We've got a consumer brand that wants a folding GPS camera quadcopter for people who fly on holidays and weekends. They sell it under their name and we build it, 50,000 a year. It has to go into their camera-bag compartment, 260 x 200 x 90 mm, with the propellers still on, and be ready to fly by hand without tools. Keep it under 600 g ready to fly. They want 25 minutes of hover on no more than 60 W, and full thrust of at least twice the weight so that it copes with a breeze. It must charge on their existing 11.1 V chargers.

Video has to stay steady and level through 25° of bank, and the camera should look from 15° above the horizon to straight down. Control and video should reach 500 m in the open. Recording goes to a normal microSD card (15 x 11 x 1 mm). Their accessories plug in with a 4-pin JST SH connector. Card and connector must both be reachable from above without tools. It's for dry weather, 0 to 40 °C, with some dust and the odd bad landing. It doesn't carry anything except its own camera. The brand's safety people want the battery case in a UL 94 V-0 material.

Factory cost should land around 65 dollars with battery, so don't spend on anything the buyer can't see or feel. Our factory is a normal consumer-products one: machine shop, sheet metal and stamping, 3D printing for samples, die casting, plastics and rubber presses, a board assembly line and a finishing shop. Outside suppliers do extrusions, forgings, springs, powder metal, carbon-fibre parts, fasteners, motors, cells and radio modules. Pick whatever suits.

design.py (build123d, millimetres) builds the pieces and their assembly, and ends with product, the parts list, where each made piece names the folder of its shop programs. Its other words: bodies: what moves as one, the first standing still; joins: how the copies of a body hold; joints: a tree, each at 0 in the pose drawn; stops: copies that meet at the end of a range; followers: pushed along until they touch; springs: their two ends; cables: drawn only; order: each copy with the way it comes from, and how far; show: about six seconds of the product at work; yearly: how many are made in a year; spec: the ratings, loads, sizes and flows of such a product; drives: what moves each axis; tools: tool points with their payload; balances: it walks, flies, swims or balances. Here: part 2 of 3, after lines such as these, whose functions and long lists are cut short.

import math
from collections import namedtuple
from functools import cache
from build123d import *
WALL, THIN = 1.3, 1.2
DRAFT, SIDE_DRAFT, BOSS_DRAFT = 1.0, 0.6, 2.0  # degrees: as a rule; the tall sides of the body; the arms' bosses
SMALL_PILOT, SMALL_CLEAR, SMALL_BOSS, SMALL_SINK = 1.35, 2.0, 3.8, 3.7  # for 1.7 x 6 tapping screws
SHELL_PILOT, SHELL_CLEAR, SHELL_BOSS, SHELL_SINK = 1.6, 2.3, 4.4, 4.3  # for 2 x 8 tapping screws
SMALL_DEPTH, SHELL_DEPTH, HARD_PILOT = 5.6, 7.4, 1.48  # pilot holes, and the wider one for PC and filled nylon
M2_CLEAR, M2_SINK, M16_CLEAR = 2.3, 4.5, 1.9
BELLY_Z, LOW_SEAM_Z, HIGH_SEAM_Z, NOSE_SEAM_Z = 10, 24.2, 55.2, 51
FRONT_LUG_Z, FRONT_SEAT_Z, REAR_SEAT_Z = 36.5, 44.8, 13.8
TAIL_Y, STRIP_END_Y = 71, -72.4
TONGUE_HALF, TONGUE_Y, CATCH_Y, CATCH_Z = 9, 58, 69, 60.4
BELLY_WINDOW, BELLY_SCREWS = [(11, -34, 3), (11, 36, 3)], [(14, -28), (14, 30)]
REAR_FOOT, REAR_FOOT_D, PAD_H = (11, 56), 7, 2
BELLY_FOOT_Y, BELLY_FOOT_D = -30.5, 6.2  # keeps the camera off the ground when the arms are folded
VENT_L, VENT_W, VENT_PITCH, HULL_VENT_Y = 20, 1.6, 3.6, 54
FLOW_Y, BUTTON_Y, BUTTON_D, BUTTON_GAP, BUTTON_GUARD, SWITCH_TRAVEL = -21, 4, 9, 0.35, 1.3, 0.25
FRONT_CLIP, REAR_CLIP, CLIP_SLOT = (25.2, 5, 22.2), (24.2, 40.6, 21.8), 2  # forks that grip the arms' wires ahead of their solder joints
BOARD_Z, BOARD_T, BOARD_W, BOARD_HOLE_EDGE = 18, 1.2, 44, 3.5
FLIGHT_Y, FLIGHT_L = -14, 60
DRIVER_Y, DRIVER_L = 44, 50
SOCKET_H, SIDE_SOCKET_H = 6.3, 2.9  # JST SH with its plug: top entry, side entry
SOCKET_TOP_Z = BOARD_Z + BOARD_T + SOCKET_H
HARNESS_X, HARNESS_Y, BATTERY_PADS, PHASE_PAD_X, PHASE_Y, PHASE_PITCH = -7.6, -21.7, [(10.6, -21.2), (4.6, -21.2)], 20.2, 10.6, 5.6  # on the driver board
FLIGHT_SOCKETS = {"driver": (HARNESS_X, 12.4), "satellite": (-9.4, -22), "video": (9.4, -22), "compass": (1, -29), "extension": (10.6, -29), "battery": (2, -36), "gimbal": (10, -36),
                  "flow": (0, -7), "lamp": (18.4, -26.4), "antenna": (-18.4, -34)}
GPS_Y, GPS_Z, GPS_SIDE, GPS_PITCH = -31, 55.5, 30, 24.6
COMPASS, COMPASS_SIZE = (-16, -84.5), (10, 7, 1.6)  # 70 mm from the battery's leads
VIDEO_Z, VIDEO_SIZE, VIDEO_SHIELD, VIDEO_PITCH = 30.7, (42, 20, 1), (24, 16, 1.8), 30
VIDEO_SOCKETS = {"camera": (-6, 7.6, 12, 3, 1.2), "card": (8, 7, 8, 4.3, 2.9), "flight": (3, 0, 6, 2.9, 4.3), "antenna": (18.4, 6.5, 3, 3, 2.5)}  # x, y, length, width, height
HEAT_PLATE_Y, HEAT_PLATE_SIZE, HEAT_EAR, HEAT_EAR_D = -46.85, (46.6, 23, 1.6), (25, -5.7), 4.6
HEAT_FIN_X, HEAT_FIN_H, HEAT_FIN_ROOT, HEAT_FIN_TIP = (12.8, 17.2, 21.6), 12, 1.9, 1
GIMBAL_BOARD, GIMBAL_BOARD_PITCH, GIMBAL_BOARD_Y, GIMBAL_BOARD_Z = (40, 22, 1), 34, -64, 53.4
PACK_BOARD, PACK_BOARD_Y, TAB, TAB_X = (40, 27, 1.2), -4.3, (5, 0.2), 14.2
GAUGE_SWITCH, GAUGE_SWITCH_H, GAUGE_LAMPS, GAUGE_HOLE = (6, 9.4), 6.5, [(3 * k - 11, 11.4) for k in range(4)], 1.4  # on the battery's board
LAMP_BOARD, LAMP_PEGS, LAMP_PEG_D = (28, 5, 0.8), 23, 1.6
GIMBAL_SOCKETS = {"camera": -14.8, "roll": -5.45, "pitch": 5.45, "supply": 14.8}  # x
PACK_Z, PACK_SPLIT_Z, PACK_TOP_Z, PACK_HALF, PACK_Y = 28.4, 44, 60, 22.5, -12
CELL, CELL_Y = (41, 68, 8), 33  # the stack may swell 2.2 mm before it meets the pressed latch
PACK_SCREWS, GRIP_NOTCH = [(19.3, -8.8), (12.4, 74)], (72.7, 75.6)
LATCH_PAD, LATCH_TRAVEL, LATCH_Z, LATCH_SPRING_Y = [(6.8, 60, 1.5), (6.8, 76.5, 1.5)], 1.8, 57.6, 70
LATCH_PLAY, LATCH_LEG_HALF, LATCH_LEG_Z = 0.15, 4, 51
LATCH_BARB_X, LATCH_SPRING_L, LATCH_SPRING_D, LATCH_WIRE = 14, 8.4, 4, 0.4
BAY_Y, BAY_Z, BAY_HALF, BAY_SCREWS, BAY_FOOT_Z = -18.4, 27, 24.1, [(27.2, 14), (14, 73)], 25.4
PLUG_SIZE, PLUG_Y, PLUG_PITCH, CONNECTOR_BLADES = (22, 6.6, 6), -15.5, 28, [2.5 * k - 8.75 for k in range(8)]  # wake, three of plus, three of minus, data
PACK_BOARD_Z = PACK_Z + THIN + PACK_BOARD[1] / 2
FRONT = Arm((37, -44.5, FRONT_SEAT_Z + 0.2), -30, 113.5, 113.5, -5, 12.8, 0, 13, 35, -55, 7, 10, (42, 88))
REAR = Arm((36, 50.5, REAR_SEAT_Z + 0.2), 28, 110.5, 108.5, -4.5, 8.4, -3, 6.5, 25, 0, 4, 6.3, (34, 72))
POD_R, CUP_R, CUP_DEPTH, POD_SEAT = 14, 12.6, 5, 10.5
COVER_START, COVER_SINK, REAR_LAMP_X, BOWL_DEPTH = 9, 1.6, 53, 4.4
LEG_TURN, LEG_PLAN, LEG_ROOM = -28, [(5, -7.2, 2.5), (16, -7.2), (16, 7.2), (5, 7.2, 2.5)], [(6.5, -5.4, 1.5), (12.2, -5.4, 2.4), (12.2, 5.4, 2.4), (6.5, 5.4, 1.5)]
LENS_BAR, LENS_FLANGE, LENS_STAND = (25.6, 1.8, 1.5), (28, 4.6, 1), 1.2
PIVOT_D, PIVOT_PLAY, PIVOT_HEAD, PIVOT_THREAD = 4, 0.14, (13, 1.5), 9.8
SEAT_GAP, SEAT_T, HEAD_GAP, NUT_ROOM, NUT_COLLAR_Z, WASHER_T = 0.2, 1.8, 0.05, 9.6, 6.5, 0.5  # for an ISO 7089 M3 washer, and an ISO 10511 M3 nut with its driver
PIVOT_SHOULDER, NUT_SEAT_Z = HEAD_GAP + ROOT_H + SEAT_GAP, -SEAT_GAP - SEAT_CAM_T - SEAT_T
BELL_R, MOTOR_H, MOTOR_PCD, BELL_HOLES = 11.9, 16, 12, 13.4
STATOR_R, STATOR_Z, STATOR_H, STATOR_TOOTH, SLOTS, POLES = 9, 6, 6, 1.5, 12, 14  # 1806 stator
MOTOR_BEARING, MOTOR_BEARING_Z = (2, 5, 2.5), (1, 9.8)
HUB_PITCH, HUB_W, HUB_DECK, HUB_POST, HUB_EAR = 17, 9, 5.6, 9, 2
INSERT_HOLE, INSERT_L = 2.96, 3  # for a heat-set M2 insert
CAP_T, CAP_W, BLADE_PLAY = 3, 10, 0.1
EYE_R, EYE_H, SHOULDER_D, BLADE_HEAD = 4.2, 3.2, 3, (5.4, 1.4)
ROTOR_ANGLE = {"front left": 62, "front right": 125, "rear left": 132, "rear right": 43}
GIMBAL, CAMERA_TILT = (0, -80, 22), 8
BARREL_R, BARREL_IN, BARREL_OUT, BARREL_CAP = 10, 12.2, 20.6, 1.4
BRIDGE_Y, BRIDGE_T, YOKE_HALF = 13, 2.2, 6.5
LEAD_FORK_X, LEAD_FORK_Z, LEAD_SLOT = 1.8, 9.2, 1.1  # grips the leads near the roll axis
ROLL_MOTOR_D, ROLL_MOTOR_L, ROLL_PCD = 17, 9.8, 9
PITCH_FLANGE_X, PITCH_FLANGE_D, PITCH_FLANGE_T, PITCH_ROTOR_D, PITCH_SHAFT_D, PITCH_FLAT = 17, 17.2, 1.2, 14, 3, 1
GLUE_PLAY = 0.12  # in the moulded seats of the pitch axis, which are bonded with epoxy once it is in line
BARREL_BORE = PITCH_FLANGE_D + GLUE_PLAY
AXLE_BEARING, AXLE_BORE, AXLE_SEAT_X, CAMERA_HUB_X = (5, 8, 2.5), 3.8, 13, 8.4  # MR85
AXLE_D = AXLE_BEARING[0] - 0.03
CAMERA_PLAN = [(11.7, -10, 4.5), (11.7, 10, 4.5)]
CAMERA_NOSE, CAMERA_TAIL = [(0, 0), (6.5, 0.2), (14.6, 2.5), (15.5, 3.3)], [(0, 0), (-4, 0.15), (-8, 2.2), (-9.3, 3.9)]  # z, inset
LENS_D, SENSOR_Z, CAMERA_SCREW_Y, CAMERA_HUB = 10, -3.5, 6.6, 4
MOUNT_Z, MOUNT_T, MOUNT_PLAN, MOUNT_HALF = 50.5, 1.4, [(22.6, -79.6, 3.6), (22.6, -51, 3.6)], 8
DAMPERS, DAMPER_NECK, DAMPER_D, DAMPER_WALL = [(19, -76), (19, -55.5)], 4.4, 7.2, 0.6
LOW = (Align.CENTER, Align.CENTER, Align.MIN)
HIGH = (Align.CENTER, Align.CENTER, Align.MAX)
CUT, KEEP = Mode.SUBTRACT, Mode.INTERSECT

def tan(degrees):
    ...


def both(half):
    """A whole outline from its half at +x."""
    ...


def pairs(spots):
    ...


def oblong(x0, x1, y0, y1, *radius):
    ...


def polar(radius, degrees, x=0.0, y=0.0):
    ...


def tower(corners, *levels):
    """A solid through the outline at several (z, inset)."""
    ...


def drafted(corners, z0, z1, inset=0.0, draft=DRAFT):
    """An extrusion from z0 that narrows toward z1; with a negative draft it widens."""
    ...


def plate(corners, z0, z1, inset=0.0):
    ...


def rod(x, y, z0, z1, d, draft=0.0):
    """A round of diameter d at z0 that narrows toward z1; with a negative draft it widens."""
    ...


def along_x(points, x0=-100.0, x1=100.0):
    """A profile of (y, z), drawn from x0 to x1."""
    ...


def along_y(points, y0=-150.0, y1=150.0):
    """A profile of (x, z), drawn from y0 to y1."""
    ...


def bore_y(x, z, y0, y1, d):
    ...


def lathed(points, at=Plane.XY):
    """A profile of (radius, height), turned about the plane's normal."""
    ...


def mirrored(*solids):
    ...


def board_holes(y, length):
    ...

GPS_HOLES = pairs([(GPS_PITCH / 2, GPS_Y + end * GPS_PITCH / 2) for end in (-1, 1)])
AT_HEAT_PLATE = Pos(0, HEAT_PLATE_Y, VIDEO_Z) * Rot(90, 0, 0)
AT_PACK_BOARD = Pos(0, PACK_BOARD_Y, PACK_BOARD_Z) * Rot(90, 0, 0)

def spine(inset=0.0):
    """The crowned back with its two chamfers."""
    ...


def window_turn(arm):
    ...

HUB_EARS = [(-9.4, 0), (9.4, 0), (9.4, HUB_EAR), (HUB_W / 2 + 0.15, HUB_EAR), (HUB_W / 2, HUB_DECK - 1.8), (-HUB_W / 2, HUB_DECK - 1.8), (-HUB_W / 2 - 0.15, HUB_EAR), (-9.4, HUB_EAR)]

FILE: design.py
def make_propeller_hub():
    with BuildPart() as hub:
        with BuildSketch():
            SlotCenterToCenter(BELL_HOLES, 5, rotation=90)
        extrude(amount=HUB_DECK - 1.8)
        add(along_x(HUB_EARS), mode=KEEP)
        with BuildSketch(Plane.XY.offset(HUB_DECK)):
            SlotCenterToCenter(HUB_PITCH, HUB_W)
        extrude(amount=-1.8)
        add([rod(side * HUB_PITCH / 2, 0, HUB_DECK - 1.8, 0, 6.6, 2) for side in (1, -1)])
        add([drafted(oblong(-HUB_PITCH / 2, HUB_PITCH / 2, -0.7, 0.7), HUB_DECK - 1.8, 0), rod(0, 0, HUB_DECK, HUB_POST, 5, DRAFT)])
        add([rod(side * HUB_PITCH / 2, 0, HUB_DECK, HUB_DECK - INSERT_L, INSERT_HOLE) for side in (1, -1)], mode=CUT)
        add([rod(side * HUB_PITCH / 2, 0, -1, HUB_DECK, M2_CLEAR) for side in (1, -1)], mode=CUT)
        add([rod(0, side * BELL_HOLES / 2, -1, 3, M2_CLEAR) for side in (1, -1)], mode=CUT)
        add([rod(0, 0, HUB_POST, HUB_POST - SMALL_DEPTH, HARD_PILOT), rod(0, 0, 0, 2, MOTOR_BEARING[0] + 0.1)], mode=CUT)
    return hub.part


def make_hub_cap():
    with BuildPart() as cap:
        with BuildSketch():
            SlotCenterToCenter(HUB_PITCH, CAP_W)
        extrude(amount=CAP_T)
        fillet(cap.edges().group_by(Axis.Z)[-1], 0.7)
        with Locations((0, 0, CAP_T)):
            CounterBoreHole(SMALL_CLEAR / 2, SMALL_SINK / 2, CAP_T - 1.4)
            with GridLocations(HUB_PITCH, 0, 2, 1):
                CounterBoreHole(SHOULDER_D / 2 + 0.06, BLADE_HEAD[0] / 2 + 0.1, BLADE_HEAD[1])
    return cap.part


# Shoulder screws: z = 0 lies under the head

Screw = namedtuple("Screw", "head socket d shoulder size pitch thread relief")  # the socket's width and depth, the relief's diameter and length
BLADE_SHOULDER = HUB_POST + CAP_T - BLADE_HEAD[1] - HUB_DECK
BLADE_PIVOT = Screw(BLADE_HEAD, (1.5, 1), SHOULDER_D, BLADE_SHOULDER, 2, 0.4, 3.8, (1.5, 0.6))
HINGE_PIVOT = Screw(PIVOT_HEAD, (2.5, 1.2), PIVOT_D, PIVOT_SHOULDER, 3, 0.5, PIVOT_THREAD, (2.4, 0.5))


def screw_profile(screw):
    (head_d, head_h), (relief_d, relief_l), step, r = screw.head, screw.relief, -screw.shoulder, screw.size / 2
    tip, runout = step - screw.thread, step - relief_l
    return [(0, tip), (r - 0.2, tip), (r, tip + 0.2), (r, runout), (relief_d / 2, runout), (relief_d / 2, step), (screw.d / 2, step), (screw.d / 2, 0),
            (head_d / 2, 0), (head_d / 2, head_h - 0.3), (head_d / 2 - 0.3, head_h), (0, head_h)]


def shoulder_screw(screw):
    with BuildPart() as body:
        add(lathed(screw_profile(screw)))
        with BuildSketch(Plane.XY.offset(screw.head[1])):
            RegularPolygon(screw.socket[0] / 2, 6, major_radius=False)
        extrude(amount=-screw.socket[1], mode=CUT)
    return body.part


def make_blade_screw():
    return shoulder_screw(BLADE_PIVOT)


def make_hinge_screw():
    """The arm's pivot. Screwed down to its shoulder in the seat cam, it draws the spring up and closes the hinge on the bench; its nut then clamps the seat cam to the shell."""
    return shoulder_screw(HINGE_PIVOT)


# Gimbal and camera

ROLL_FACE = BRIDGE_Y + BRIDGE_T
MOUNT_FACE = ROLL_FACE + ROLL_MOTOR_L
ROLL_HOLES = [polar(ROLL_PCD / 2, a) for a in (90, 210, 330)]  # x, z
ROLL_PILOT = 4
X_WAY = Plane.YZ
CABLE_SLOT_ANGLE = 62


def yoke_bores():
    """The left barrel's seat for the pitch motor and the right one's for the bearing, each with a slot for its cable."""
    r, end = BARREL_BORE / 2, BARREL_OUT + 3
    motor = lathed([(0, BARREL_IN - 1), (PITCH_ROTOR_D / 2 + 0.4, BARREL_IN - 1), (PITCH_ROTOR_D / 2 + 0.5, PITCH_FLANGE_X), (r, PITCH_FLANGE_X), (r, end), (0, end)], X_WAY)
    key = plate(oblong(PITCH_FLANGE_X - 1, PITCH_FLANGE_X + PITCH_FLANGE_T, -1, 1), -r - 1, -r + 0.9)
    seat, deep = (AXLE_BEARING[1] + GLUE_PLAY) / 2, AXLE_SEAT_X + AXLE_BEARING[2]
    bearing = lathed([(0, BARREL_IN - 1), (seat - 0.6, BARREL_IN - 1), (seat - 0.6, AXLE_SEAT_X), (seat, AXLE_SEAT_X), (seat, deep - 0.3), (seat + 0.3, deep), (r - 0.1, deep), (r, PITCH_FLANGE_X), (r, end), (0, end)], X_WAY)
    slot = Rot(CABLE_SLOT_ANGLE, 0, 0) * plate(oblong(PITCH_FLANGE_X, end, r - 1, BARREL_R + 1), -1, 1)
    return [(motor - key) + slot, (bearing + slot).mirror(Plane.YZ)]


def roll_face_holes(y0, y1):
    return [bore_y(0, 0, y0, y1, ROLL_PILOT + 0.05), *(bore_y(x, z, y0, y1, M16_CLEAR) for x, z in ROLL_HOLES)]


def make_gimbal_yoke():
    arms = both([(10, BRIDGE_Y, 2), (16.6, 5), (20.2, 5), (11.4, ROLL_FACE - 0.3, 3)])
    with BuildPart() as yoke:
        add(tower(arms, (-YOKE_HALF, 0.12), (0, 0), (YOKE_HALF, 0.12)))
        add(mirrored(lathed([(0, BARREL_IN), (BARREL_R - 2.4, BARREL_IN + 0.15), (BARREL_R - 0.5, BARREL_IN + 0.3), (BARREL_R, BARREL_IN + 0.8), (BARREL_R, BARREL_OUT), (0, BARREL_OUT)], X_WAY)))
        add(bore_y(0, 0, ROLL_FACE - 1, ROLL_FACE, 2 * YOKE_HALF - 0.6))  # the roll motor's pad
        add([*yoke_bores(), *roll_face_holes(BRIDGE_Y - 1, ROLL_FACE + 1)], mode=CUT)
        add(drafted(oblong(-2 * LEAD_FORK_X, 2 * LEAD_FORK_X, BRIDGE_Y + 0.2, ROLL_FACE - 0.5), YOKE_HALF, LEAD_FORK_Z + 1.4))
        add(mirrored(drafted(oblong(LEAD_FORK_X - LEAD_SLOT / 2, LEAD_FORK_X + LEAD_SLOT / 2, BRIDGE_Y - 1, ROLL_FACE + 1), LEAD_FORK_Z - 1, LEAD_FORK_Z + 2, 0, -DRAFT)), mode=CUT)
    return yoke.part


def make_yoke_cap():
    """Its skirt holds the pitch motor's flange on its seat."""
    r, skirt = PITCH_FLANGE_D / 2 - 0.02, BARREL_OUT - PITCH_FLANGE_X - PITCH_FLANGE_T - 0.02
    with BuildPart() as cap:
        add(lathed([(0, BARREL_CAP), (BARREL_R - 1.2, BARREL_CAP), (BARREL_R - 0.1, 0.5), (BARREL_R - 0.1, 0), (r, 0), (r, 0.3 - skirt), (r - 0.3, -skirt), (r - 1, -skirt), (r - 1.1, 0.3), (0, 0.3)]))
        add(plate(oblong(3, 12, -1.6, 1.6), -3, 0), mode=CUT)  # lets the cable pass
        add(rod(0, 0, 0, 0.3, 2 * r - 2.3), mode=CUT)
    return cap.part


def camera_form(levels, inset=0.0):
    way = math.copysign(1, levels[-1][0])
    inner = [(z - way * inset * share, gap + inset * (1 - 0.55 * share)) for (z, gap), share in zip(levels, (1, 0, 0.45, 1))]
    inner[0] = (-way * inset, inset)
    return tower(both(CAMERA_PLAN), *inner)


def camera_axles(reach=13.0):
    """The seats of the pitch motor's flatted shaft on one side and of the hollow axle on the other."""
    shaft, axle = (X_WAY * rod(0, 0, side * (CAMERA_HUB_X - 0.5), side * reach, d + GLUE_PLAY) for side, d in ((1, PITCH_SHAFT_D), (-1, AXLE_D)))
    return [shaft - plate(oblong(0, 2 * reach, -3, 3), PITCH_FLAT + GLUE_PLAY / 2, 3), axle]


def camera_ears(grow=0.0):
    """They close the axles' seats behind the seam, and locate the back."""
    return mirrored(drafted(oblong(CAMERA_HUB_X, CAMERA_PLAN[0][0] + 5 * grow, -CAMERA_HUB, CAMERA_HUB, 0.4), 0, -CAMERA_HUB - grow, -grow, 2.5))


def make_camera_front():
    """z is the line of sight, from the pitch axis."""
    nose = CAMERA_NOSE[-1][0]
    with BuildPart() as inner:
        add([*mirrored(drafted(oblong(CAMERA_HUB_X, 11, -CAMERA_HUB, CAMERA_HUB), 0, nose, 0, -SIDE_DRAFT)), *(rod(0, side * CAMERA_SCREW_Y, SENSOR_Z + 1, nose, SMALL_BOSS - 0.2, -SIDE_DRAFT) for side in (1, -1))])
        add([drafted(oblong(-0.6, 0.6, *sorted((side * CAMERA_SCREW_Y, side * 10))), 0, nose, 0, -SIDE_DRAFT) for side in (1, -1)])
        add(camera_form(CAMERA_NOSE, 0.5) + plate(oblong(-3, 3, -9, 9), -4, 0), mode=KEEP)
    with BuildPart() as front:
        add(camera_form(CAMERA_NOSE))
        add(camera_form(CAMERA_NOSE, THIN), mode=CUT)
        add([inner.part, *camera_ears()])
        add([rod(0, 0, 0, nose, LENS_D - 0.6), lathed([(0, nose - 0.7), (LENS_D / 2, nose - 0.7), (LENS_D / 2 + 1, nose), (0, nose)]), *camera_axles()], mode=CUT)
        add([rod(0, side * CAMERA_SCREW_Y, SENSOR_Z, SENSOR_Z + SMALL_DEPTH, SMALL_PILOT) for side in (1, -1)], mode=CUT)
    return front.part


def camera_sinks():
    return [rod(0, side * CAMERA_SCREW_Y, SENSOR_Z - THIN, -11, SMALL_SINK, -DRAFT) for side in (1, -1)]


def make_camera_back():
    with BuildPart() as inner:
        add([rod(0, side * CAMERA_SCREW_Y, SENSOR_Z, -10, SMALL_SINK + 2.2, -DRAFT) for side in (1, -1)])
        add(camera_form(CAMERA_TAIL, 0.5), mode=KEEP)
    with BuildPart() as back:
        add(camera_form(CAMERA_TAIL))
        add(camera_form(CAMERA_TAIL, THIN), mode=CUT)
        add(inner.part)
        add([*camera_ears(0.1), *camera_sinks(), *(rod(0, side * CAMERA_SCREW_Y, -6, 0, SMALL_CLEAR) for side in (1, -1))], mode=CUT)
    return back.part


AXLE_L, AXLE_COLLAR, AXLE_CHAMFER, AXLE_MOUTH = AXLE_SEAT_X + AXLE_BEARING[2] - CAMERA_HUB_X, (5.8, 0.7), 0.2, 0.15


def make_pitch_axle():
    """Hollow for the camera's micro-coaxial lead, whose free plug, 3 x 1 in section, is threaded through end first."""
    r = AXLE_D / 2
    with BuildPart() as axle:
        add(lathed([(AXLE_BORE / 2, -AXLE_COLLAR[1]), (AXLE_COLLAR[0] / 2, -AXLE_COLLAR[1]), (AXLE_COLLAR[0] / 2, 0), (r, 0), (r, AXLE_L - AXLE_CHAMFER), (r - AXLE_CHAMFER, AXLE_L),
                    (AXLE_BORE / 2 + AXLE_MOUTH, AXLE_L), (AXLE_BORE / 2, AXLE_L - AXLE_MOUTH)]))
    return axle.part


MOUNT_TOP = MOUNT_Z + MOUNT_T - GIMBAL[2]


def make_gimbal_mount():
    low, shift = MOUNT_TOP - MOUNT_T, Pos(0, -GIMBAL[1], -GIMBAL[2])
    with BuildPart() as mount:
        add(shift * plate(both(MOUNT_PLAN), MOUNT_Z, MOUNT_Z + MOUNT_T))
        add(along_x([(MOUNT_FACE, -8), (MOUNT_FACE + 2.1, -8), (MOUNT_FACE + 2.5, low), (MOUNT_FACE - 0.4, low), (MOUNT_FACE, 10)]) & drafted(oblong(-MOUNT_HALF, MOUNT_HALF, 0, 40), -8, low, 0, -SIDE_DRAFT))
        add(mirrored(along_x([(MOUNT_FACE + 1, 4), (MOUNT_FACE + 4, low), (MOUNT_FACE + 1, low)]) & drafted(oblong(MOUNT_HALF - 2.2, MOUNT_HALF - 1.2, 0, 40), 4, low, 0, -SIDE_DRAFT)))
        for x in (GIMBAL_BOARD_PITCH / 2, -GIMBAL_BOARD_PITCH / 2):
            add([shift * rod(x, GIMBAL_BOARD_Y, MOUNT_Z, z, SMALL_BOSS + 0.1, DRAFT) for z in (GIMBAL_BOARD_Z, GIMBAL_BOARD_Z - SMALL_DEPTH)])
            add(shift * rod(x, GIMBAL_BOARD_Y, 45, 55, HARD_PILOT), mode=CUT)
        add([*roll_face_holes(MOUNT_FACE - 1, MOUNT_FACE + 3), *(shift * rod(x, y, 50, 53, DAMPER_NECK) for x, y in pairs(DAMPERS))], mode=CUT)
    return mount.part


DAMPER_H, DAMPER_BORE = MOUNT_Z - FRONT_SEAT_Z, DAMPER_NECK - 1.4


def damper_ball(mouth, belly):
    with BuildPart() as ball:
        with BuildSketch(Plane.XZ):
            with BuildLine():
                Polyline((mouth / 2, 0), (0, 0), (0, DAMPER_H), (mouth / 2, DAMPER_H))
                ThreePointArc((mouth / 2, 0), (belly / 2, DAMPER_H / 2), (mouth / 2, DAMPER_H))
            make_face()
        revolve(axis=Axis.Z)
    return ball.part


def damper_room():
    return damper_ball(DAMPER_BORE, DAMPER_D - 2 * DAMPER_WALL)


def make_damper():
    """A hollow ball of 30 Shore A: on four of them the gimbal rings near 45 Hz, well under the rotors' 95."""
    neck, bore, barb, top = DAMPER_NECK / 2, DAMPER_BORE / 2, DAMPER_NECK / 2 + 0.7, DAMPER_H + MOUNT_T
    with BuildPart() as damper:
        add(lathed([(bore, -WALL - 1.2), (neck, -WALL - 1.2), (barb, -WALL), (neck, -WALL), (neck, top), (barb, top), (neck, top + 1.2), (bore, top + 1.2)]))
        add(damper_ball(DAMPER_NECK + 0.8, DAMPER_D))
        add(damper_room(), mode=CUT)
    return damper.part


# Battery

PACK_PLAN = both([(PACK_HALF, PACK_Y, 2), (PACK_HALF, TAIL_Y + 0.3), (27.3, TAIL_Y + 0.3), (27.1, TAIL_Y + 1.7), (22.4, 78.3, 4), (0, 80.8, 60)])
PACK_ROOM = both([(PACK_HALF, PACK_Y, 2), (PACK_HALF, 77.9, 3), (0, 80.8, 60)])
PACK_HEAD = both([(TONGUE_HALF, TONGUE_Y, 2), (TONGUE_HALF, TAIL_Y + 0.3), (27.3, TAIL_Y + 0.3), (27.1, TAIL_Y + 1.7), (22.4, 78.3, 4), (0, 80.8, 60)])
PACK_HEAD_ROOM = both([(TONGUE_HALF, TONGUE_Y, 2), (TONGUE_HALF, TAIL_Y + 0.3), (PACK_HALF, TAIL_Y + 0.3), (PACK_HALF, 77.9, 3), (0, 80.8, 60)])
LATCH_STOP_Z = LATCH_Z - LATCH_TRAVEL


def socket_notch(way):
    return drafted(oblong(-PLUG_SIZE[0] / 2 - 0.1, PLUG_SIZE[0] / 2 + 0.1, PACK_Y - 1, PACK_Y + 2), PACK_SPLIT_Z + way * (PLUG_SIZE[2] / 2 + 0.1), PACK_SPLIT_Z - way, 0, -3)


def board_slots(z0, z1):
    """Ribs that hold the battery's board between them."""
    near, far = PACK_BOARD_Y - PACK_BOARD[2] - 0.1, PACK_BOARD_Y + 0.1
    return mirrored(*[drafted(oblong(PACK_BOARD[0] / 2 - 1.5, PACK_HALF - 0.6, *span), z0, z1, 0, SIDE_DRAFT) for span in ((near - 1.3, near), (far, far + 1.3))])


def pack_sinks():
    return [rod(x, y, PACK_SPLIT_Z - THIN, PACK_Z - 1, SMALL_SINK, -DRAFT) for x, y in pairs(PACK_SCREWS)]


def gauge_slot():
    """Lets the lid down over the charge gauge's button."""
    x, z = GAUGE_SWITCH[0], PACK_BOARD_Z + GAUGE_SWITCH[1]
    return along_y([(x - 2.3, PACK_SPLIT_Z), (x + 2.3, PACK_SPLIT_Z), (x + 2.1, z + 1.1), (x + 1.1, z + 2.1), (x - 1.1, z + 2.1), (x - 2.1, z + 1.1)], PACK_Y - 1, PACK_Y + 2)


def gauge_holes():
    return [bore_y(x, PACK_BOARD_Z + y, PACK_Y - 1, PACK_Y + THIN + 0.3, GAUGE_HOLE) for x, y in GAUGE_LAMPS]


def make_battery_tub():
    floor, leg = PACK_Z + THIN, LATCH_PAD[1][1] - 1.1
    with BuildPart() as tub:
        add(drafted(PACK_PLAN, PACK_SPLIT_Z, PACK_Z, 0, SIDE_DRAFT))
        add([drafted(PACK_ROOM, PACK_SPLIT_Z, floor, THIN, SIDE_DRAFT), socket_notch(-1)], mode=CUT)
        add(mirrored(drafted(oblong(PACK_HALF, 30, *GRIP_NOTCH), PACK_SPLIT_Z - THIN, PACK_Z - 1, 0, -SIDE_DRAFT)), mode=CUT)  # for the fingertips that draw the pack
        add(board_slots(floor, PACK_SPLIT_Z - 1))
        add([drafted(oblong(-6.8, 6.8, LATCH_SPRING_Y - 0.6, LATCH_SPRING_Y + 0.6), LATCH_STOP_Z, floor, 0, -SIDE_DRAFT),  # the latch's stop, its spring's seat and a guide for its leg
             drafted(oblong(-0.6, 0.6, LATCH_SPRING_Y - 2.2, leg - LATCH_PLAY), LATCH_STOP_Z, floor, 0, -SIDE_DRAFT), rod(0, LATCH_SPRING_Y, LATCH_STOP_Z, floor, 2.8, -SIDE_DRAFT),
             rod(0, LATCH_SPRING_Y, LATCH_STOP_Z, LATCH_STOP_Z + 2, 2.8, 3)])
        side, front = PACK_HALF - THIN, PACK_Y + THIN  # tongues that locate the lid, and the screws' tubes
        for tongue, rib in ((oblong(side - 1.2, side - 0.06, 67.6, 70.6), oblong(side - 1.2, side + 0.5, 67.6, 70.6)), (oblong(12, 15, front + 0.06, front + 1.2), oblong(12, 15, front - 0.5, front + 1.2))):
            add(mirrored(drafted(tongue, PACK_SPLIT_Z, PACK_SPLIT_Z + 1.4, 0, 3), drafted(rib, PACK_SPLIT_Z, floor - 0.2, 0, -DRAFT)))
        for (x, y), web in zip(PACK_SCREWS, ((0, 6, -6, 0), (-2, 2, 0, 6))):
            tie = Pos(x, y) * drafted(oblong(*web), PACK_SPLIT_Z, floor - 0.2, 0, -DRAFT)
            add(mirrored((rod(x, y, PACK_SPLIT_Z, floor - 0.2, SMALL_SINK + 2.2, -DRAFT) + tie) & plate(PACK_ROOM, PACK_Z, PACK_SPLIT_Z, 0.5)))
        add([*pack_sinks(), *(rod(x, y, PACK_Z, PACK_SPLIT_Z, SMALL_CLEAR) for x, y in pairs(PACK_SCREWS))], mode=CUT)
    return tub.part


def lid_form(inset=0.0):
    with BuildPart() as form:
        add(drafted(PACK_ROOM if inset else PACK_PLAN, PACK_SPLIT_Z - inset, PACK_TOP_Z - inset, inset, SIDE_DRAFT))
        add(drafted(PACK_HEAD_ROOM if inset else PACK_HEAD, PACK_SPLIT_Z - inset, 70, inset, SIDE_DRAFT))
        add(spine(inset), mode=KEEP)
    return form.part


def latch_windows():
    """The well that guides the pad over its whole height, and the barbs' windows."""
    foot = LATCH_LEG_Z - 5
    well = drafted(both(LATCH_PAD), foot, 70, -0.1 - LATCH_PLAY - (LATCH_Z - foot) * tan(SIDE_DRAFT), SIDE_DRAFT)
    return [well, *mirrored(plate(oblong(LATCH_BARB_X - 2.3, LATCH_BARB_X + 2.3, CATCH_Y - 3.6, CATCH_Y + 0.1), 58, 61))]


def lid_cores():
    """They hollow the front bosses from above."""
    return [rod(x, y, PACK_SPLIT_Z + SMALL_DEPTH + THIN, PACK_TOP_Z + 1, 3, -DRAFT) for x, y in pairs(PACK_SCREWS[:1])]


def make_battery_lid():
    roof = PACK_TOP_Z - THIN
    with BuildPart() as inner:  # the well's collar, two guides behind the latch's leg and the screws' bosses
        add(drafted(both(LATCH_PAD), roof, 70, -0.25 - THIN, -SIDE_DRAFT))
        add(mirrored(drafted(oblong(LATCH_LEG_HALF - 2, LATCH_LEG_HALF - 1, LATCH_PAD[1][1], 82), LATCH_LEG_Z - 3, 70, 0, -SIDE_DRAFT)))
        (x, y), rear = PACK_SCREWS
        add(mirrored(drafted(oblong(x - 2.4, x + 6, y - 6, y + 2.5), PACK_SPLIT_Z, 70, 0, -SIDE_DRAFT), rod(*rear, PACK_SPLIT_Z, 70, SMALL_BOSS, -SIDE_DRAFT)))
    with BuildPart() as room:
        add(lid_form(THIN))
        add(inner.part, mode=CUT)
    with BuildPart() as lid:
        add(lid_form())
        add([room.part, socket_notch(1), gauge_slot(), *gauge_holes(), *latch_windows(), *lid_cores()], mode=CUT)
        add(board_slots(roof, PACK_SPLIT_Z + 1))
        add([rod(x, y, PACK_SPLIT_Z, PACK_SPLIT_Z + SMALL_DEPTH, HARD_PILOT) for x, y in pairs(PACK_SCREWS)], mode=CUT)
    return lid.part


def make_battery_latch():
    top, roof, barb = LATCH_Z + THIN, LATCH_STOP_Z + LATCH_SPRING_L, CATCH_Y - 0.2
    with BuildPart() as latch:
        add(drafted(both(LATCH_PAD), LATCH_Z, 68, -0.1, SIDE_DRAFT))
        add(Pos(0, 0, 0.4) * spine(), mode=KEEP)
        add(plate(oblong(-LATCH_BARB_X - 3, LATCH_BARB_X + 3, barb - 4.4, barb + 2.6, 1), LATCH_Z, top))  # wings and barbs
        add(mirrored(along_x([(barb - 3.1, top), (barb, top), (barb, CATCH_Z + 1.3), (barb - 0.6, CATCH_Z + 1.3), (barb - 3.1, PACK_TOP_Z)], LATCH_BARB_X - 2, LATCH_BARB_X + 2)))
        add(drafted(both(LATCH_PAD), LATCH_Z, roof, 1.1), mode=CUT)
        add(rod(0, LATCH_SPRING_Y, roof, roof - 2, 2.8, 3))
        add(drafted(oblong(-LATCH_LEG_HALF, LATCH_LEG_HALF, LATCH_PAD[1][1] - 1.1, LATCH_PAD[1][1] + 0.1), LATCH_Z, LATCH_LEG_Z, 0, SIDE_DRAFT))  # a leg that doubles the guide's length
    return latch.part


def bay_sinks():
    return [rod(x, y, BAY_FOOT_Z + THIN, BAY_Z + 3, SMALL_SINK, -DRAFT) for x, y in pairs(BAY_SCREWS)]


def make_battery_bay():
    """The deck that guides the battery and carries its plug. It leaves the flight board's sockets open."""
    top, plug_z = BAY_Z + WALL, PACK_SPLIT_Z - PLUG_SIZE[2] / 2
    with BuildPart() as bay:
        add(plate(both([(BAY_HALF, BAY_Y, 2), (BAY_HALF, 70), (19, 76.3, 1)]), BAY_Z, top))
        add(mirrored(drafted(oblong(PACK_HALF + 0.3, BAY_HALF, PACK_Y - 1.6, 69), top, 42, 0, SIDE_DRAFT)))
        add(drafted(oblong(-BAY_HALF + 0.3, BAY_HALF - 0.3, PACK_Y - 1.7, PACK_Y - 0.2), top, plug_z, 0, SIDE_DRAFT))
        add([rod(x, y, BAY_FOOT_Z, top, SMALL_SINK + 2.2) for x, y in pairs(BAY_SCREWS)])
        add(mirrored(plate(oblong(BAY_HALF - 1, BAY_SCREWS[0][0], BAY_SCREWS[0][1] - 2.9, BAY_SCREWS[0][1] + 2.9), BAY_Z, top)))
        add([*bay_sinks(), *(rod(x, y, 24, 30, SMALL_CLEAR) for x, y in pairs(BAY_SCREWS))], mode=CUT)
        for x, y in pairs([(PLUG_PITCH / 2, PLUG_Y)]):
            add(rod(x, y, plug_z, top, SMALL_BOSS + 0.4, -DRAFT))
            add(rod(x, y, plug_z, plug_z - SMALL_DEPTH, SMALL_PILOT), mode=CUT)
        with BuildSketch(Plane.XY.offset(BAY_Z)):  # air over the boards; the second row lies over their harness and the battery leads' pads
            with Locations((0, 28)):
                with GridLocations(17.6, 20, 2, 4):
                    RectangleRounded(15.2, 17.4, 2)
        extrude(amount=WALL, mode=CUT)
    return bay.part


def belly_foot(inset=0.0):
    return rod(0, BELLY_FOOT_Y, PAD_H + inset, BELLY_Z - 0.6 + 2 * inset, BELLY_FOOT_D - 2 * inset, -DRAFT)


def make_belly_cover():
    low = BELLY_Z - THIN
    with BuildPart() as cover:
        add(tower(both([(17.5, -37, 4), (17.5, 39, 4)]), (low, 0.6), (low + 0.6, 0), (BELLY_Z, 0)))
        add([drafted(both(BELLY_WINDOW), BELLY_Z, BELLY_Z + WALL, 0.2) - plate(both(BELLY_WINDOW), BELLY_Z, 12, 1.4), drafted(oblong(-7.3, 7.3, FLOW_Y - 7.3, FLOW_Y + 7.3), BELLY_Z, BELLY_Z + 3)])
        add([plate(oblong(-6.1, 6.1, FLOW_Y - 6.1, FLOW_Y + 6.1), BELLY_Z, 14), rod(0, FLOW_Y, 8, 11, 5), rod(0, BUTTON_Y, 8, 11, BUTTON_D + 0.4)], mode=CUT)
        add(rod(0, BUTTON_Y, low, low - BUTTON_GUARD, BUTTON_D + 4.2, 10) - rod(0, BUTTON_Y, low, low - BUTTON_GUARD, BUTTON_D + 0.8, -10))  # a rim that guards the button
        add(belly_foot())
        add([belly_foot(THIN), *(rod(x, y, 8, 11, SMALL_CLEAR) for x, y in pairs(BELLY_SCREWS))], mode=CUT)
        with BuildSketch(Plane.XY.offset(low)):  # vents
            with Locations((0, 23)):
                with GridLocations(VENT_PITCH, 0, 5, 1):
                    SlotOverall(VENT_L, VENT_W, rotation=90)
            with Locations((0, -8)):
                with GridLocations(VENT_PITCH, 0, 5, 1):
                    SlotOverall(8, VENT_W, rotation=90)
        extrude(amount=THIN, mode=CUT)
    return cover.part


SWITCH_H = 4.3


def make_power_button():
    """z = 0 lies on the inside of the belly cover."""
    stem = BOARD_Z - SWITCH_H - BELLY_Z - BUTTON_GAP
    with BuildPart() as button:
        add(lathed([(0, -THIN - 0.3), (BUTTON_D / 2 - 0.4, -THIN - 0.3), (BUTTON_D / 2, 0.1 - THIN), (BUTTON_D / 2, 0), (BUTTON_D / 2 + 1, 0), (BUTTON_D / 2 + 1, 1), (BUTTON_D / 2 - 1, 1),
                    (BUTTON_D / 2 - 1.1, -0.2), (1.3, -0.2), (1.2, stem), (0, stem)]))
    return button.part


def make_heat_plate():
    """It closes a window in the hull's front wall: the radio's shield is pasted to its back, and its fins stand in the open air behind the gimbal. At 2 W it rises 40 K in still air, so the flight board holds the radio to 1 W while the rotors stand."""
    (wide, high, base), (ear_x, ear_y), r = HEAT_PLATE_SIZE, HEAT_EAR, HEAT_EAR_D / 2
    comb = [(-wide / 2, base - 0.4), (wide / 2, base - 0.4), (wide / 2, base)]
    for x in sorted((side * x for x in HEAT_FIN_X for side in (1, -1)), reverse=True):
        comb += [(x + HEAT_FIN_ROOT / 2, base, 0.7), (x + HEAT_FIN_TIP / 2, HEAT_FIN_H), (x - HEAT_FIN_TIP / 2, HEAT_FIN_H), (x - HEAT_FIN_ROOT / 2, base, 0.7)]
    side_view = [(1 - high / 2, 0), (high / 2 - 0.6, 0), (high / 2 - 1.2, HEAT_FIN_H + 1), (0.5, HEAT_FIN_H + 1), (1.2 - high / 2, base + 1)]
    with BuildPart() as sink:
        add(drafted(oblong(-wide / 2, wide / 2, -high / 2, high / 2, 1), 0, base, 0, 2))
        add(drafted(oblong(-ear_x - r, ear_x + r, ear_y - r, ear_y + r, r - 0.2), 0, base, 0, 2))
        add((Rot(90, 0, 0) * plate([*comb, (-wide / 2, base)], -high, high)) & along_x(side_view, 0.1 - wide / 2, wide / 2 - 0.1))
        add([rod(side * VIDEO_PITCH / 2, 0, 0, -VIDEO_SHIELD[2], SHELL_BOSS + 0.4, 5) for side in (1, -1)])
        add([rod(x, y, -3, base + 1, d) for x, y, d in pairs([(VIDEO_PITCH / 2, 0, 2), (ear_x, ear_y, SMALL_CLEAR)])], mode=CUT)
    return sink.part


# Circuit boards

def bare_board(size, holes, hole_d=SMALL_CLEAR, corner=2):
    with BuildPart() as board:
        with BuildSketch():
            RectangleRounded(size[0], size[1], corner)
            if holes:
                with Locations(*holes):
                    Circle(hole_d / 2, mode=CUT)
        extrude(amount=size[2])
    return board.part


def make_flight_board():
    return bare_board((BOARD_W, FLIGHT_L, BOARD_T), board_holes(0, FLIGHT_L))


def make_driver_board():
    return bare_board((BOARD_W, DRIVER_L, BOARD_T), board_holes(0, DRIVER_L))


def make_gimbal_board():
    return bare_board(GIMBAL_BOARD, pairs([(GIMBAL_BOARD_PITCH / 2, 0)]))


def make_battery_board():
    return bare_board(PACK_BOARD, [])


def make_lamp_board():
    return bare_board(LAMP_BOARD, pairs([(LAMP_PEGS / 2, 0)]), LAMP_PEG_D, 1)


# Bought units

def make_motor_base():
    with BuildPart() as base:
        with BuildSketch():
            Circle(4.6)
            with PolarLocations(MOTOR_PCD / 4, 3):
                SlotCenterToCenter(MOTOR_PCD / 2, 4.6)
            with PolarLocations(MOTOR_PCD / 2, 3):
                Circle(1, mode=CUT)
        extrude(amount=3)
        Cylinder(3.4, MOTOR_BEARING_Z[1] + MOTOR_BEARING[2], align=LOW)
        add([rod(0, 0, 0, 14, 4), rod(0, 0, 0, MOTOR_BEARING_Z[0] + MOTOR_BEARING[2], MOTOR_BEARING[1]), rod(0, 0, MOTOR_BEARING_Z[1], 14, MOTOR_BEARING[1])], mode=CUT)
    return base.part


def make_motor_stator():
    """The laminations: twelve teeth with their shoes."""
    with BuildPart() as stator:
        with BuildSketch(Plane.XY.offset(STATOR_Z)):
            Circle(STATOR_R)
            Circle(STATOR_R - 0.7, mode=CUT)
            with PolarLocations(STATOR_R, SLOTS, 180 / SLOTS):
                Rectangle(3, 1, mode=CUT)
            Circle(4.4)
            with PolarLocations(6.3, SLOTS):
                Rectangle(4.4, STATOR_TOOTH)
            Circle(3.4, mode=CUT)
        extrude(amount=STATOR_H)
    return stator.part


def make_motor_winding():
    with BuildPart() as coils:
        for k in range(SLOTS):
            with BuildSketch(Plane.YZ.rotated((0, 0, 360 * k / SLOTS)).offset(4.9)):
                with Locations((0, STATOR_Z + STATOR_H / 2)):
                    RectangleRounded(2.4, STATOR_H + 2.6, 1)
                    Rectangle(STATOR_TOOTH, STATOR_H, mode=CUT)
            extrude(amount=3.2)
        add(lathed([(4.4, STATOR_Z - 1.1), (5.4, STATOR_Z - 1.1), (5.4, STATOR_Z - 0.3), (4.4, STATOR_Z - 0.3)]))  # the links from coil to coil
    return coils.part

def make_motor_bell():
    """With its magnets, shaft and circlip."""
    r, top = MOTOR_BEARING[0] / 2, MOTOR_BEARING_Z[1] + MOTOR_BEARING[2]
    with BuildPart() as bell:
        add(lathed([(0, 0.2), (r, 0.2), (r, 0.5), (1.5, 0.5), (1.5, MOTOR_BEARING_Z[0]), (r, MOTOR_BEARING_Z[0]), (r, top), (1.5, top), (2.6, MOTOR_H - 2.3), (BELL_R - 1, MOTOR_H - 2.3), (BELL_R - 1, 4),
                    (BELL_R, 4), (BELL_R, MOTOR_H - 1.3), (BELL_R - 1.3, MOTOR_H), (r, MOTOR_H), (r, MOTOR_H + 1.5), (0, MOTOR_H + 1.5)]))
        with BuildSketch(Plane.XY.offset(STATOR_Z - 0.3)):
            with PolarLocations(STATOR_R + 1.25, POLES):
                Rectangle(2, 3.4)
        extrude(amount=STATOR_H + 0.6)
        with BuildSketch(Plane.XY.offset(MOTOR_H)):  # vents
            Circle(BELL_R - 2)
            Circle(4.2, mode=CUT)
            Rectangle(3.8, 30, mode=CUT)
            for turn in (60, -60):
                Rectangle(1.5, 30, rotation=turn, mode=CUT)
        extrude(amount=-2.4, mode=CUT)
        add([rod(0, side * BELL_HOLES / 2, MOTOR_H - 3, MOTOR_H, 2) for side in (1, -1)], mode=CUT)
    return bell.part


def ring(bore, outer, width):
    with BuildPart() as race:
        Cylinder(outer / 2, width, align=LOW)
        Cylinder(bore / 2, width, align=LOW, mode=CUT)
    return race.part


def make_motor_bearing():
    return ring(MOTOR_BEARING[0] + 0.02, *MOTOR_BEARING[1:])


def make_axle_bearing_outer():
    return ring(6.6, *AXLE_BEARING[1:])


def make_axle_bearing_inner():
    return ring(AXLE_BEARING[0], 6.5, AXLE_BEARING[2])


def roll_holes(z0, z1):
    return [rod(x, -z, z0, z1, 1.6) for x, z in ROLL_HOLES]


def make_roll_motor_stator():
    """z runs aft from the rotor's face."""
    end = ROLL_MOTOR_L
    with BuildPart() as stator:
        add(lathed([(1.05, 2.8), (6.3, 2.8), (6.3, end - 2.6), (ROLL_MOTOR_D / 2, end - 2.6), (ROLL_MOTOR_D / 2, end), (ROLL_PILOT / 2, end), (ROLL_PILOT / 2, end + 1), (1.05, end + 1)]))
        add(roll_holes(end - 2.5, end), mode=CUT)
    return stator.part


def make_roll_motor_rotor():
    with BuildPart() as rotor:
        add(lathed([(0, -1), (ROLL_PILOT / 2, -1), (ROLL_PILOT / 2, 0), (ROLL_MOTOR_D / 2 - 0.5, 0), (ROLL_MOTOR_D / 2, 0.5), (ROLL_MOTOR_D / 2, ROLL_MOTOR_L - 3), (6.55, ROLL_MOTOR_L - 3), (6.55, 2.5),
                    (1.6, 2.5), (1.6, 2.8), (1, 2.8), (1, ROLL_MOTOR_L), (0, ROLL_MOTOR_L)]))
        add(roll_holes(0, 2.5), mode=CUT)
    return rotor.part


def make_pitch_motor_stator():
    """z runs outward along the pitch axis."""
    r = PITCH_FLANGE_D / 2
    with BuildPart() as stator:
        add(lathed([(1.05, 13.5), (5.5, 13.5), (5.5, PITCH_FLANGE_X), (r, PITCH_FLANGE_X), (r, PITCH_FLANGE_X + PITCH_FLANGE_T), (1.05, PITCH_FLANGE_X + PITCH_FLANGE_T)]))
        add(plate(oblong(-1.1, 1.1, -10, -r + 1), 16, 20), mode=CUT)
    return stator.part


def make_pitch_motor_rotor():
    with BuildPart() as rotor:
        add(lathed([(0, CAMERA_HUB_X), (PITCH_SHAFT_D / 2, CAMERA_HUB_X), (PITCH_SHAFT_D / 2, 11.7), (2.4, 11.7), (2.4, 12.4), (PITCH_ROTOR_D / 2, 12.4), (PITCH_ROTOR_D / 2, 16.7), (5.7, 16.7), (5.7, 13.2),
                    (1.6, 13.2), (1.6, 13.5), (1, 13.5), (1, 18), (0, 18)]))
        add(plate(oblong(-3, -PITCH_FLAT, -3, 3), 8, 11.7), mode=CUT)
    return rotor.part


def make_camera_module():
    with BuildPart() as module:
        add(plate(oblong(-7.8, 7.8, -8.4, 8.4, 2), SENSOR_Z, SENSOR_Z + 1))
        add([plate(oblong(-5, 5, -4.4, 4.4, 1), SENSOR_Z + 1, 2), rod(0, 0, 2, CAMERA_NOSE[-1][0] - 1.4, LENS_D - 0.9)])
        add([rod(0, side * CAMERA_SCREW_Y, -5, 0, SMALL_CLEAR) for side in (1, -1)], mode=CUT)
    return module.part


def make_camera_lens():
    base = CAMERA_NOSE[-1][0] - 1.4
    with BuildPart() as glass:
        with Locations((0, 0, base + 1.3 - 14)):
            Sphere(14, rotation=(90, 0, 0))
        add(rod(0, 0, base, base + 2, LENS_D - 0.9), mode=KEEP)
    return glass.part


def make_satellite_module():
    with BuildPart() as module:
        add(bare_board((GPS_SIDE, GPS_SIDE, 1), [(x, y - GPS_Y) for x, y in GPS_HOLES]))
        with Locations((0, 0, 1)):
            Box(18, 18, 4, align=LOW)  # ceramic patch
        Box(16, 13, 2.2, align=HIGH)  # receiver under its shield
    return module.part


def make_video_module():
    with BuildPart() as module:
        add(bare_board(VIDEO_SIZE, pairs([(VIDEO_PITCH / 2, 0)]), M2_CLEAR))
        with Locations((0, 0, VIDEO_SIZE[2])):
            Box(*VIDEO_SHIELD, align=LOW)  # the radio, on a gap pad under its shield
        for x, y, *size in VIDEO_SOCKETS.values():
            with Locations((x, y)):
                Box(*size, align=HIGH)
    return module.part


def make_compass_module():
    with BuildPart() as module:
        Box(*COMPASS_SIZE, align=LOW)
    return module.part


def make_card_socket():
    """For a microSD card, 15 x 11 x 1, under a hinged lid."""
    with BuildPart() as socket:
        Box(13.6, 16.5, 1.9, align=LOW)
        with Locations((0, 1, 0.5)):
            Box(11.2, 15.2, 1.1, align=LOW, mode=CUT)
    return socket.part


def make_flow_camera():
    with BuildPart() as module:
        Box(12, 12, 4.4, align=LOW)
        Cylinder(2.3, 0.9, align=HIGH)
    return module.part


def make_extension_socket():
    with BuildPart() as socket:
        Box(7, 4.3, 2.9, align=LOW)
        with Locations((0, 1, 0.6)):
            Box(5.4, 3, 1.7, align=LOW, mode=CUT)
    return socket.part


def make_antenna():
    with BuildPart() as antenna:
        Cylinder(0.9, 22, align=LOW)
    return antenna.part


def make_cell():
    with BuildPart() as cell:
        Box(*CELL, align=LOW)
        fillet(cell.edges().filter_by(Axis.Y), 2)
    return cell.part


def connector_blades(grow=0.0):
    return [plate(oblong(x - 0.3 - grow, x + 0.3 + grow, PLUG_SIZE[1] / 2 - 1, PLUG_SIZE[1] / 2 + 5 + 5 * grow), 1 - grow, 5 + grow) for x in CONNECTOR_BLADES]


def make_battery_plug():
    with BuildPart() as plug:
        Box(*PLUG_SIZE, align=LOW)
        add([plate(oblong(-PLUG_PITCH / 2 - 2.6, PLUG_PITCH / 2 + 2.6, -2.6, 2.6, 1.5), 0, 1.4), *connector_blades()])
        add([rod(side * PLUG_PITCH / 2, 0, -1, 2, SMALL_CLEAR) for side in (1, -1)], mode=CUT)
    return plug.part


def make_battery_socket():
    with BuildPart() as socket:
        add(plate(oblong(-PLUG_SIZE[0] / 2, PLUG_SIZE[0] / 2, PACK_Y - PLUG_Y, PACK_BOARD_Y - PACK_BOARD[2] - PLUG_Y), 0, PLUG_SIZE[2]))
        add(connector_blades(0.02), mode=CUT)
    return socket.part


def make_switch_body():
    with BuildPart() as body:
        Box(6, 6, 3.5, align=LOW)
        with GridLocations(0, 4.5, 1, 2):
            Box(9, 0.7, 0.3, align=LOW)
        add(rod(0, 0, 2.45, 4, 3.7), mode=CUT)
    return body.part


def switch_button(height):
    with BuildPart() as button:
        add(rod(0, 0, 2.7, height, 3.5))
    return button.part


def make_switch_button():
    return switch_button(SWITCH_H)


def make_gauge_button():
    return switch_button(GAUGE_SWITCH_H)


# Standard parts

def pan_screw(d, length, head_d, head_h, point):
    with BuildPart() as screw:
        add(lathed([(0, -length), (point[0] / 2, -length), (d / 2, point[1] - length), (d / 2, 0), (head_d / 2, 0), (head_d / 2, 0.5 * head_h), (0.33 * head_d, head_h), (0, head_h)]))
        with BuildSketch(Plane.XY.offset(head_h)):
            Rectangle(0.55 * head_d, 0.14 * head_d)
            Rectangle(0.14 * head_d, 0.55 * head_d)
        extrude(amount=-0.6 * head_h, mode=CUT)
    return screw.part


def make_small_screw():
    return pan_screw(1.7, 6, 3.2, 1.4, (0.3, 1.36))


def make_shell_screw():
    return pan_screw(2, 8, 3.8, 1.66, (0.4, 1.6))


def make_motor_screw():
    return pan_screw(2, 8, 4, 1.6, (1.5, 0.24))


def make_hub_screw():
    return pan_screw(2, 4, 4, 1.6, (1.5, 0.24))


def make_gimbal_screw():
    return pan_screw(1.6, 4, 3.2, 1.3, (1.2, 0.2))


def make_insert():
    with BuildPart() as insert:
        Cylinder(1.5, INSERT_L, align=HIGH)
        Cylinder(1, INSERT_L, align=HIGH, mode=CUT)
    return insert.part


def make_hinge_washer():
    return ring(3.2, 7, WASHER_T)


def make_hinge_nut():
    with BuildPart() as nut:
        with BuildSketch():
            RegularPolygon(2.75, 6, major_radius=False)
        extrude(amount=2.4)
        with Locations((0, 0, 2.4)):
            Cone(2.6, 2.2, 1.6, align=LOW)
        Cylinder(1.5, 4, align=LOW, mode=CUT)
    return nut.part


def make_foot_pad():
    with BuildPart() as pad:
        Cone(2.5, 3, PAD_H, align=HIGH)
    return pad.part


# Where things stand

CORNERS = {"front left": (FRONT, 1), "front right": (FRONT, -1), "rear left": (REAR, 1), "rear right": (REAR, -1)}
FRONTS, REARS = list(CORNERS)[:2], list(CORNERS)[2:]
CLOCKWISE, ANTICLOCKWISE = ["front left", "rear right"], ["front right", "rear left"]
UPSIDE_DOWN = Rot(0, 180, 0)


def hand(corner):
    """1 where the arm is as build_arm() gives it, -1 where it is the mirrored one."""
    return 1 if corner in CLOCKWISE else -1


def on_arm(corner, x=0.0, y=0.0, z=0.0, turn=0.0):
    arm, side = CORNERS[corner]
    root = Location((side * arm.pivot[0], *arm.pivot[1:]), 90 + side * (arm.heading - 90))
    return root * Location((x, hand(corner) * y, z), hand(corner) * turn)


def on_pod(corner, z):
    arm = CORNERS[corner][0]
    return on_arm(corner, arm.length, arm.offset, z, LEG_TURN if arm is FRONT else 0)


def on_motor(corner):
    return on_pod(corner, CORNERS[corner][0].rim - CUP_DEPTH)


def on_bell(corner):
    return Location(on_motor(corner).position, ROTOR_ANGLE[corner])


def on_hub(corner, end=0, z=0.0):
    return on_bell(corner) * Location((end * HUB_PITCH / 2, 0, MOTOR_H + z), 180 * (end < 0))


def on_lamp(corner):
    if corner in REARS:
        return on_arm(corner, REAR_LAMP_X, 0, REAR.bottom + THIN)
    return on_pod(corner, 0) * Pos(LEG_ROOM[1][0], 0, 0) * Rot(0, DRAFT, 0) * Pos(0, 0, -LENS_BAR[0] / 2 - 0.1) * Rot(0, -90, 0)


def on_antenna(corner):
    return on_pod(corner, 0) * Pos(LEG_ROOM[0][0] + 0.92, 2.6 * hand(corner), 0) * Rot(0, -DRAFT, 0) * Pos(0, 0, -36)


AT_GIMBAL = Pos(*GIMBAL)
AT_CAMERA = AT_GIMBAL * Rot(90 + CAMERA_TILT, 0, 0)
AT_ROLL_MOTOR = AT_GIMBAL * Pos(0, ROLL_FACE, 0) * Rot(-90, 0, 0)
AT_PITCH_STATOR = AT_GIMBAL * X_WAY.location
AT_PITCH_ROTOR = AT_CAMERA * Rot(0, 90, 0)
AT_AXLE = AT_GIMBAL * Pos(-AXLE_SEAT_X - AXLE_BEARING[2], 0, 0) * Rot(0, 90, 0)
AT_PLUG = Pos(0, PLUG_Y, PACK_SPLIT_Z - PLUG_SIZE[2] / 2)
AT_SWITCH = Pos(0, BUTTON_Y, BOARD_Z) * UPSIDE_DOWN
AT_VIDEO = AT_HEAT_PLATE * Pos(0, 0, -VIDEO_SHIELD[2] - VIDEO_SIZE[2])
AT_GAUGE = AT_PACK_BOARD * Pos(*GAUGE_SWITCH, PACK_BOARD[2])
SOCKET_Y, CARD_Y = 11, 29


def spot(place, x=0.0, y=0.0, z=0.0):
    return [round(v, 2) for v in (place * Pos(x, y, z)).position]


def way(place, x, y, z):
    return [round(v, 4) for v in (place * Pos(x, y, z)).position - place.position]


def cable(d, finish, *points):
    """A lead through (body, point); at each point it heads from the one before to the one after."""
    at = [Vector(*p) for body, p in points]
    legs = [(b - a).normalized() for a, b in zip(at, at[1:])]
    heads = [(a + b).normalized() for a, b in zip(legs[:1] + legs, legs + legs[-1:])]
    return {"d": d, "finish": finish, "through": [[body, [round(v, 2) for v in p], [round(v, 3) for v in head]] for (body, _), p, head in zip(points, at, heads)]}


def bundle(d, finishes, *points, ends=None, flat=()):
    """Cores that lie side by side along one way, one over the other at the flat points, and may part at the end for a pad each."""
    middle, across, cores, count = cable(d, None, *points)["through"], Vector(0.1, 0.2, -1), [[] for _ in finishes], len(finishes)
    for point, (body, at, head) in zip(points, middle):
        across = Vector(head).cross(across).cross(Vector(head)).normalized()
        for k, core in enumerate(cores):
            aside = Vector(0, 0, d * (k - (count - 1) / 2)) if point in flat else across.rotate(Axis((0, 0, 0), head), 360 * k / count) * (d / 2 / math.sin(math.pi / count))
            core.append((body, tuple(Vector(at) + aside)))
    return [cable(d, f"{finish} rubber", *core, *(run("frame", ends[k]) if ends else [])) for k, (finish, core) in enumerate(zip(finishes, cores))]


def run(body, points, side=1):
    return [(body, (side * x, y, z)) for x, y, z in points]


PAIR, THREE_PHASES, HARNESS = ("red", "black"), ("black",) * 3, ("red", "black", "white")


def arm_cables(corner):
    """The three phase wires, the lamp's pair and, in front, the antenna's lead. They pass the hinge one over the other, round the cam's skirt.
    Their way is longest with the arm open, and what folding frees goes into a bow inside the hull."""
    arm, side = CORNERS[corner]
    body, turn, (phase_z, lamp_z, aerial_z) = f"{corner} arm", 180 + window_turn(arm), (6, 3.85, 2.8)
    inside = lambda points: [(body, spot(on_arm(corner, *p))) for p in points]
    gap = [(23.4, -33.6)] if arm is FRONT else [(28, 41)]
    root = lambda z: inside([(26, 3.3, z), (12, 3.9, z), (6, 4.3, z), (2.6, 4.4, z), (*polar(5.2, 95), z)]) + run("frame", [(x, y, arm.pivot[2] + z) for x, y in gap], side)
    pod = [(*polar(r, turn, arm.length, arm.offset), arm.rim - 3.6) for r in (4.7, 13)]
    solder = spot(on_lamp(corner), z=LENS_FLANGE[2] + LENS_STAND + LAMP_BOARD[2] + 0.5)
    pads = lambda rows, lead: [[(side * PHASE_PAD_X, DRIVER_Y + y + lead, 22), (side * PHASE_PAD_X, DRIVER_Y + y, BOARD_Z + BOARD_T)] for y in rows]
    phases = [PHASE_Y + k * PHASE_PITCH for k in (-1, 0, 1)]
    if arm is REAR:
        return [*bundle(1, THREE_PHASES, *inside([*pod, (86, 2.6, 2.8), (72, 3.5, 3.4), (50, 3.5, 4.4), (34, 3.5, 5.2)]), *root(phase_z),
                        *run("frame", [REAR_CLIP, (20.8, 42.4, 23)], side), ends=pads(phases, -1.6), flat=root(phase_z)),
                *bundle(0.6, PAIR, (body, solder), *inside([(42, 2.6, 2), (34, 3.6, 2.6)]), *root(lamp_z), *run("frame", [(*REAR_CLIP[:2], 19.8), (22.2, 41.6, 20.4)], side),
                        ends=[[(side * PHASE_PAD_X, DRIVER_Y + y, BOARD_Z + BOARD_T + 0.3)] for y in (1, -1)], flat=root(lamp_z))]
    leg = lambda points: [(body, spot(on_pod(corner, 0), x, y * hand(corner), z)) for x, y, z in points]
    channel = lambda z: [(96, 6.2, z), (88, 6.5, z), (60, 6.5, z), (42, 6, z)]
    bow = lambda z: [(19.8, -31.4, z - 0.4), (20.2, -27, z - 1.4)]
    aerial = [(20, -33.6, 41), (18.8, -37.4, 37.8), at_video("antenna")] if side > 0 else [(22.6, -32.6, 36), (23.8, -35, 27), (22, -34.6, 22.2), (-FLIGHT_SOCKETS["antenna"][0], FLIGHT_SOCKETS["antenna"][1], BOARD_Z + 2.5)]
    return [*bundle(1, THREE_PHASES, *inside([*pod, *channel(8.6)[1:3], (42, 5.8, 7)]), *root(phase_z),
                    *run("frame", [*bow(51), (24.6, -23, 47), (26, -14, 40), (26.6, -7, 31), (25.6, 0.6, 23.4), FRONT_CLIP, (24.6, 8.4, 22.4), (22.4, 13, 22.8), (20.6, 20, 22.8)], side),
                    ends=pads([-y for y in phases], -2.4), flat=root(phase_z)),
            *bundle(0.6, PAIR, (body, solder), *leg([(8.8, 1.6, -1), (7, 3.6, 3), (3, 3, 4.6), (-1.5, 1, 4.8), (-8, 1, 4.4)]), *inside(channel(3.9)), *root(lamp_z),
                    *run("frame", [*bow(48.8), (21, -24.6, 42), (18.8, -26, 32), at_socket("lamp")], side), flat=root(lamp_z)),
            cable(0.8, "grey rubber", (body, spot(on_antenna(corner), z=22)), *leg([(7.6, 3.2, -6), (7, 4, 0), (4.6, 4.2, 3), (1, 1.8, 3.6), (-3, 0.4, 3.4), (-8, 0.8, 3.2)]), *inside(channel(2.8)), *root(aerial_z),
                  *run("frame", [(20.6, -32.6, 45.4), *aerial], side))]


def over_roll_axis(side):
    """Out of a barrel, along the yoke's arm and through the fork, which moves 5 mm in 30 degrees of roll; then an S with 10 mm to spare, and up through the tray's window."""
    barrel = [(x, *polar(r, CABLE_SLOT_ANGLE, *GIMBAL[1:])) for x, r in ((19, 5), (19, 11))]
    arm = [(x, GIMBAL[1] + y, GIMBAL[2] + z) for x, y, z in ((16.2, 8.4, 10.4), (11, 10.6, 9.4), (4.6, 10, LEAD_FORK_Z), (LEAD_FORK_X, BRIDGE_Y - 0.8, LEAD_FORK_Z), (LEAD_FORK_X, ROLL_FACE, LEAD_FORK_Z))]
    loop = [(2.2, -60.4, 32), (3, -58, 35), (3.8, -60.6, 38), (5, -64.4, 39.8), (7.6, -65, 43.4), (10.4, -61.6, 46.2), (11, -55, 47.4), (11, -50.6, 47.8)]
    return run("yoke", barrel + arm, side) + run("frame", loop, side)


def service_loop(x, y, top, bottom, start, turns):
    """Spare lead, so that it is plugged in while the roof is held 50 mm off."""
    steps = round(8 * turns)
    return [(*polar(6, start + 45 * k, x, y), top + (bottom - top) * k / steps) for k in range(steps + 1)]


def at_video(name):
    x, y, _, _, height = VIDEO_SOCKETS[name]
    return spot(AT_VIDEO, x, y, -height)


def at_socket(name, rise=0.0):
    return *FLIGHT_SOCKETS[name], SOCKET_TOP_Z + rise


def into_gimbal_board(name):
    x, y, z = GIMBAL_SOCKETS[name], GIMBAL_BOARD_Y + GIMBAL_BOARD[1] / 2, GIMBAL_BOARD_Z + GIMBAL_BOARD[2] + SIDE_SOCKET_H / 2
    return [(x, y + 4.6, z - 3.4), (x, y + 3.2, z - 0.6), (x, y, z)]


def cell_tab(side, z):
    """Straight out of the cell into its slot in the board. The middle cell lies face down, so that no tab crosses another."""
    return cable(TAB[1], "nickel", *run("battery", [(TAB_X, CELL_Y - CELL[1] / 2, z), (TAB_X, PACK_BOARD_Y, z)], side))
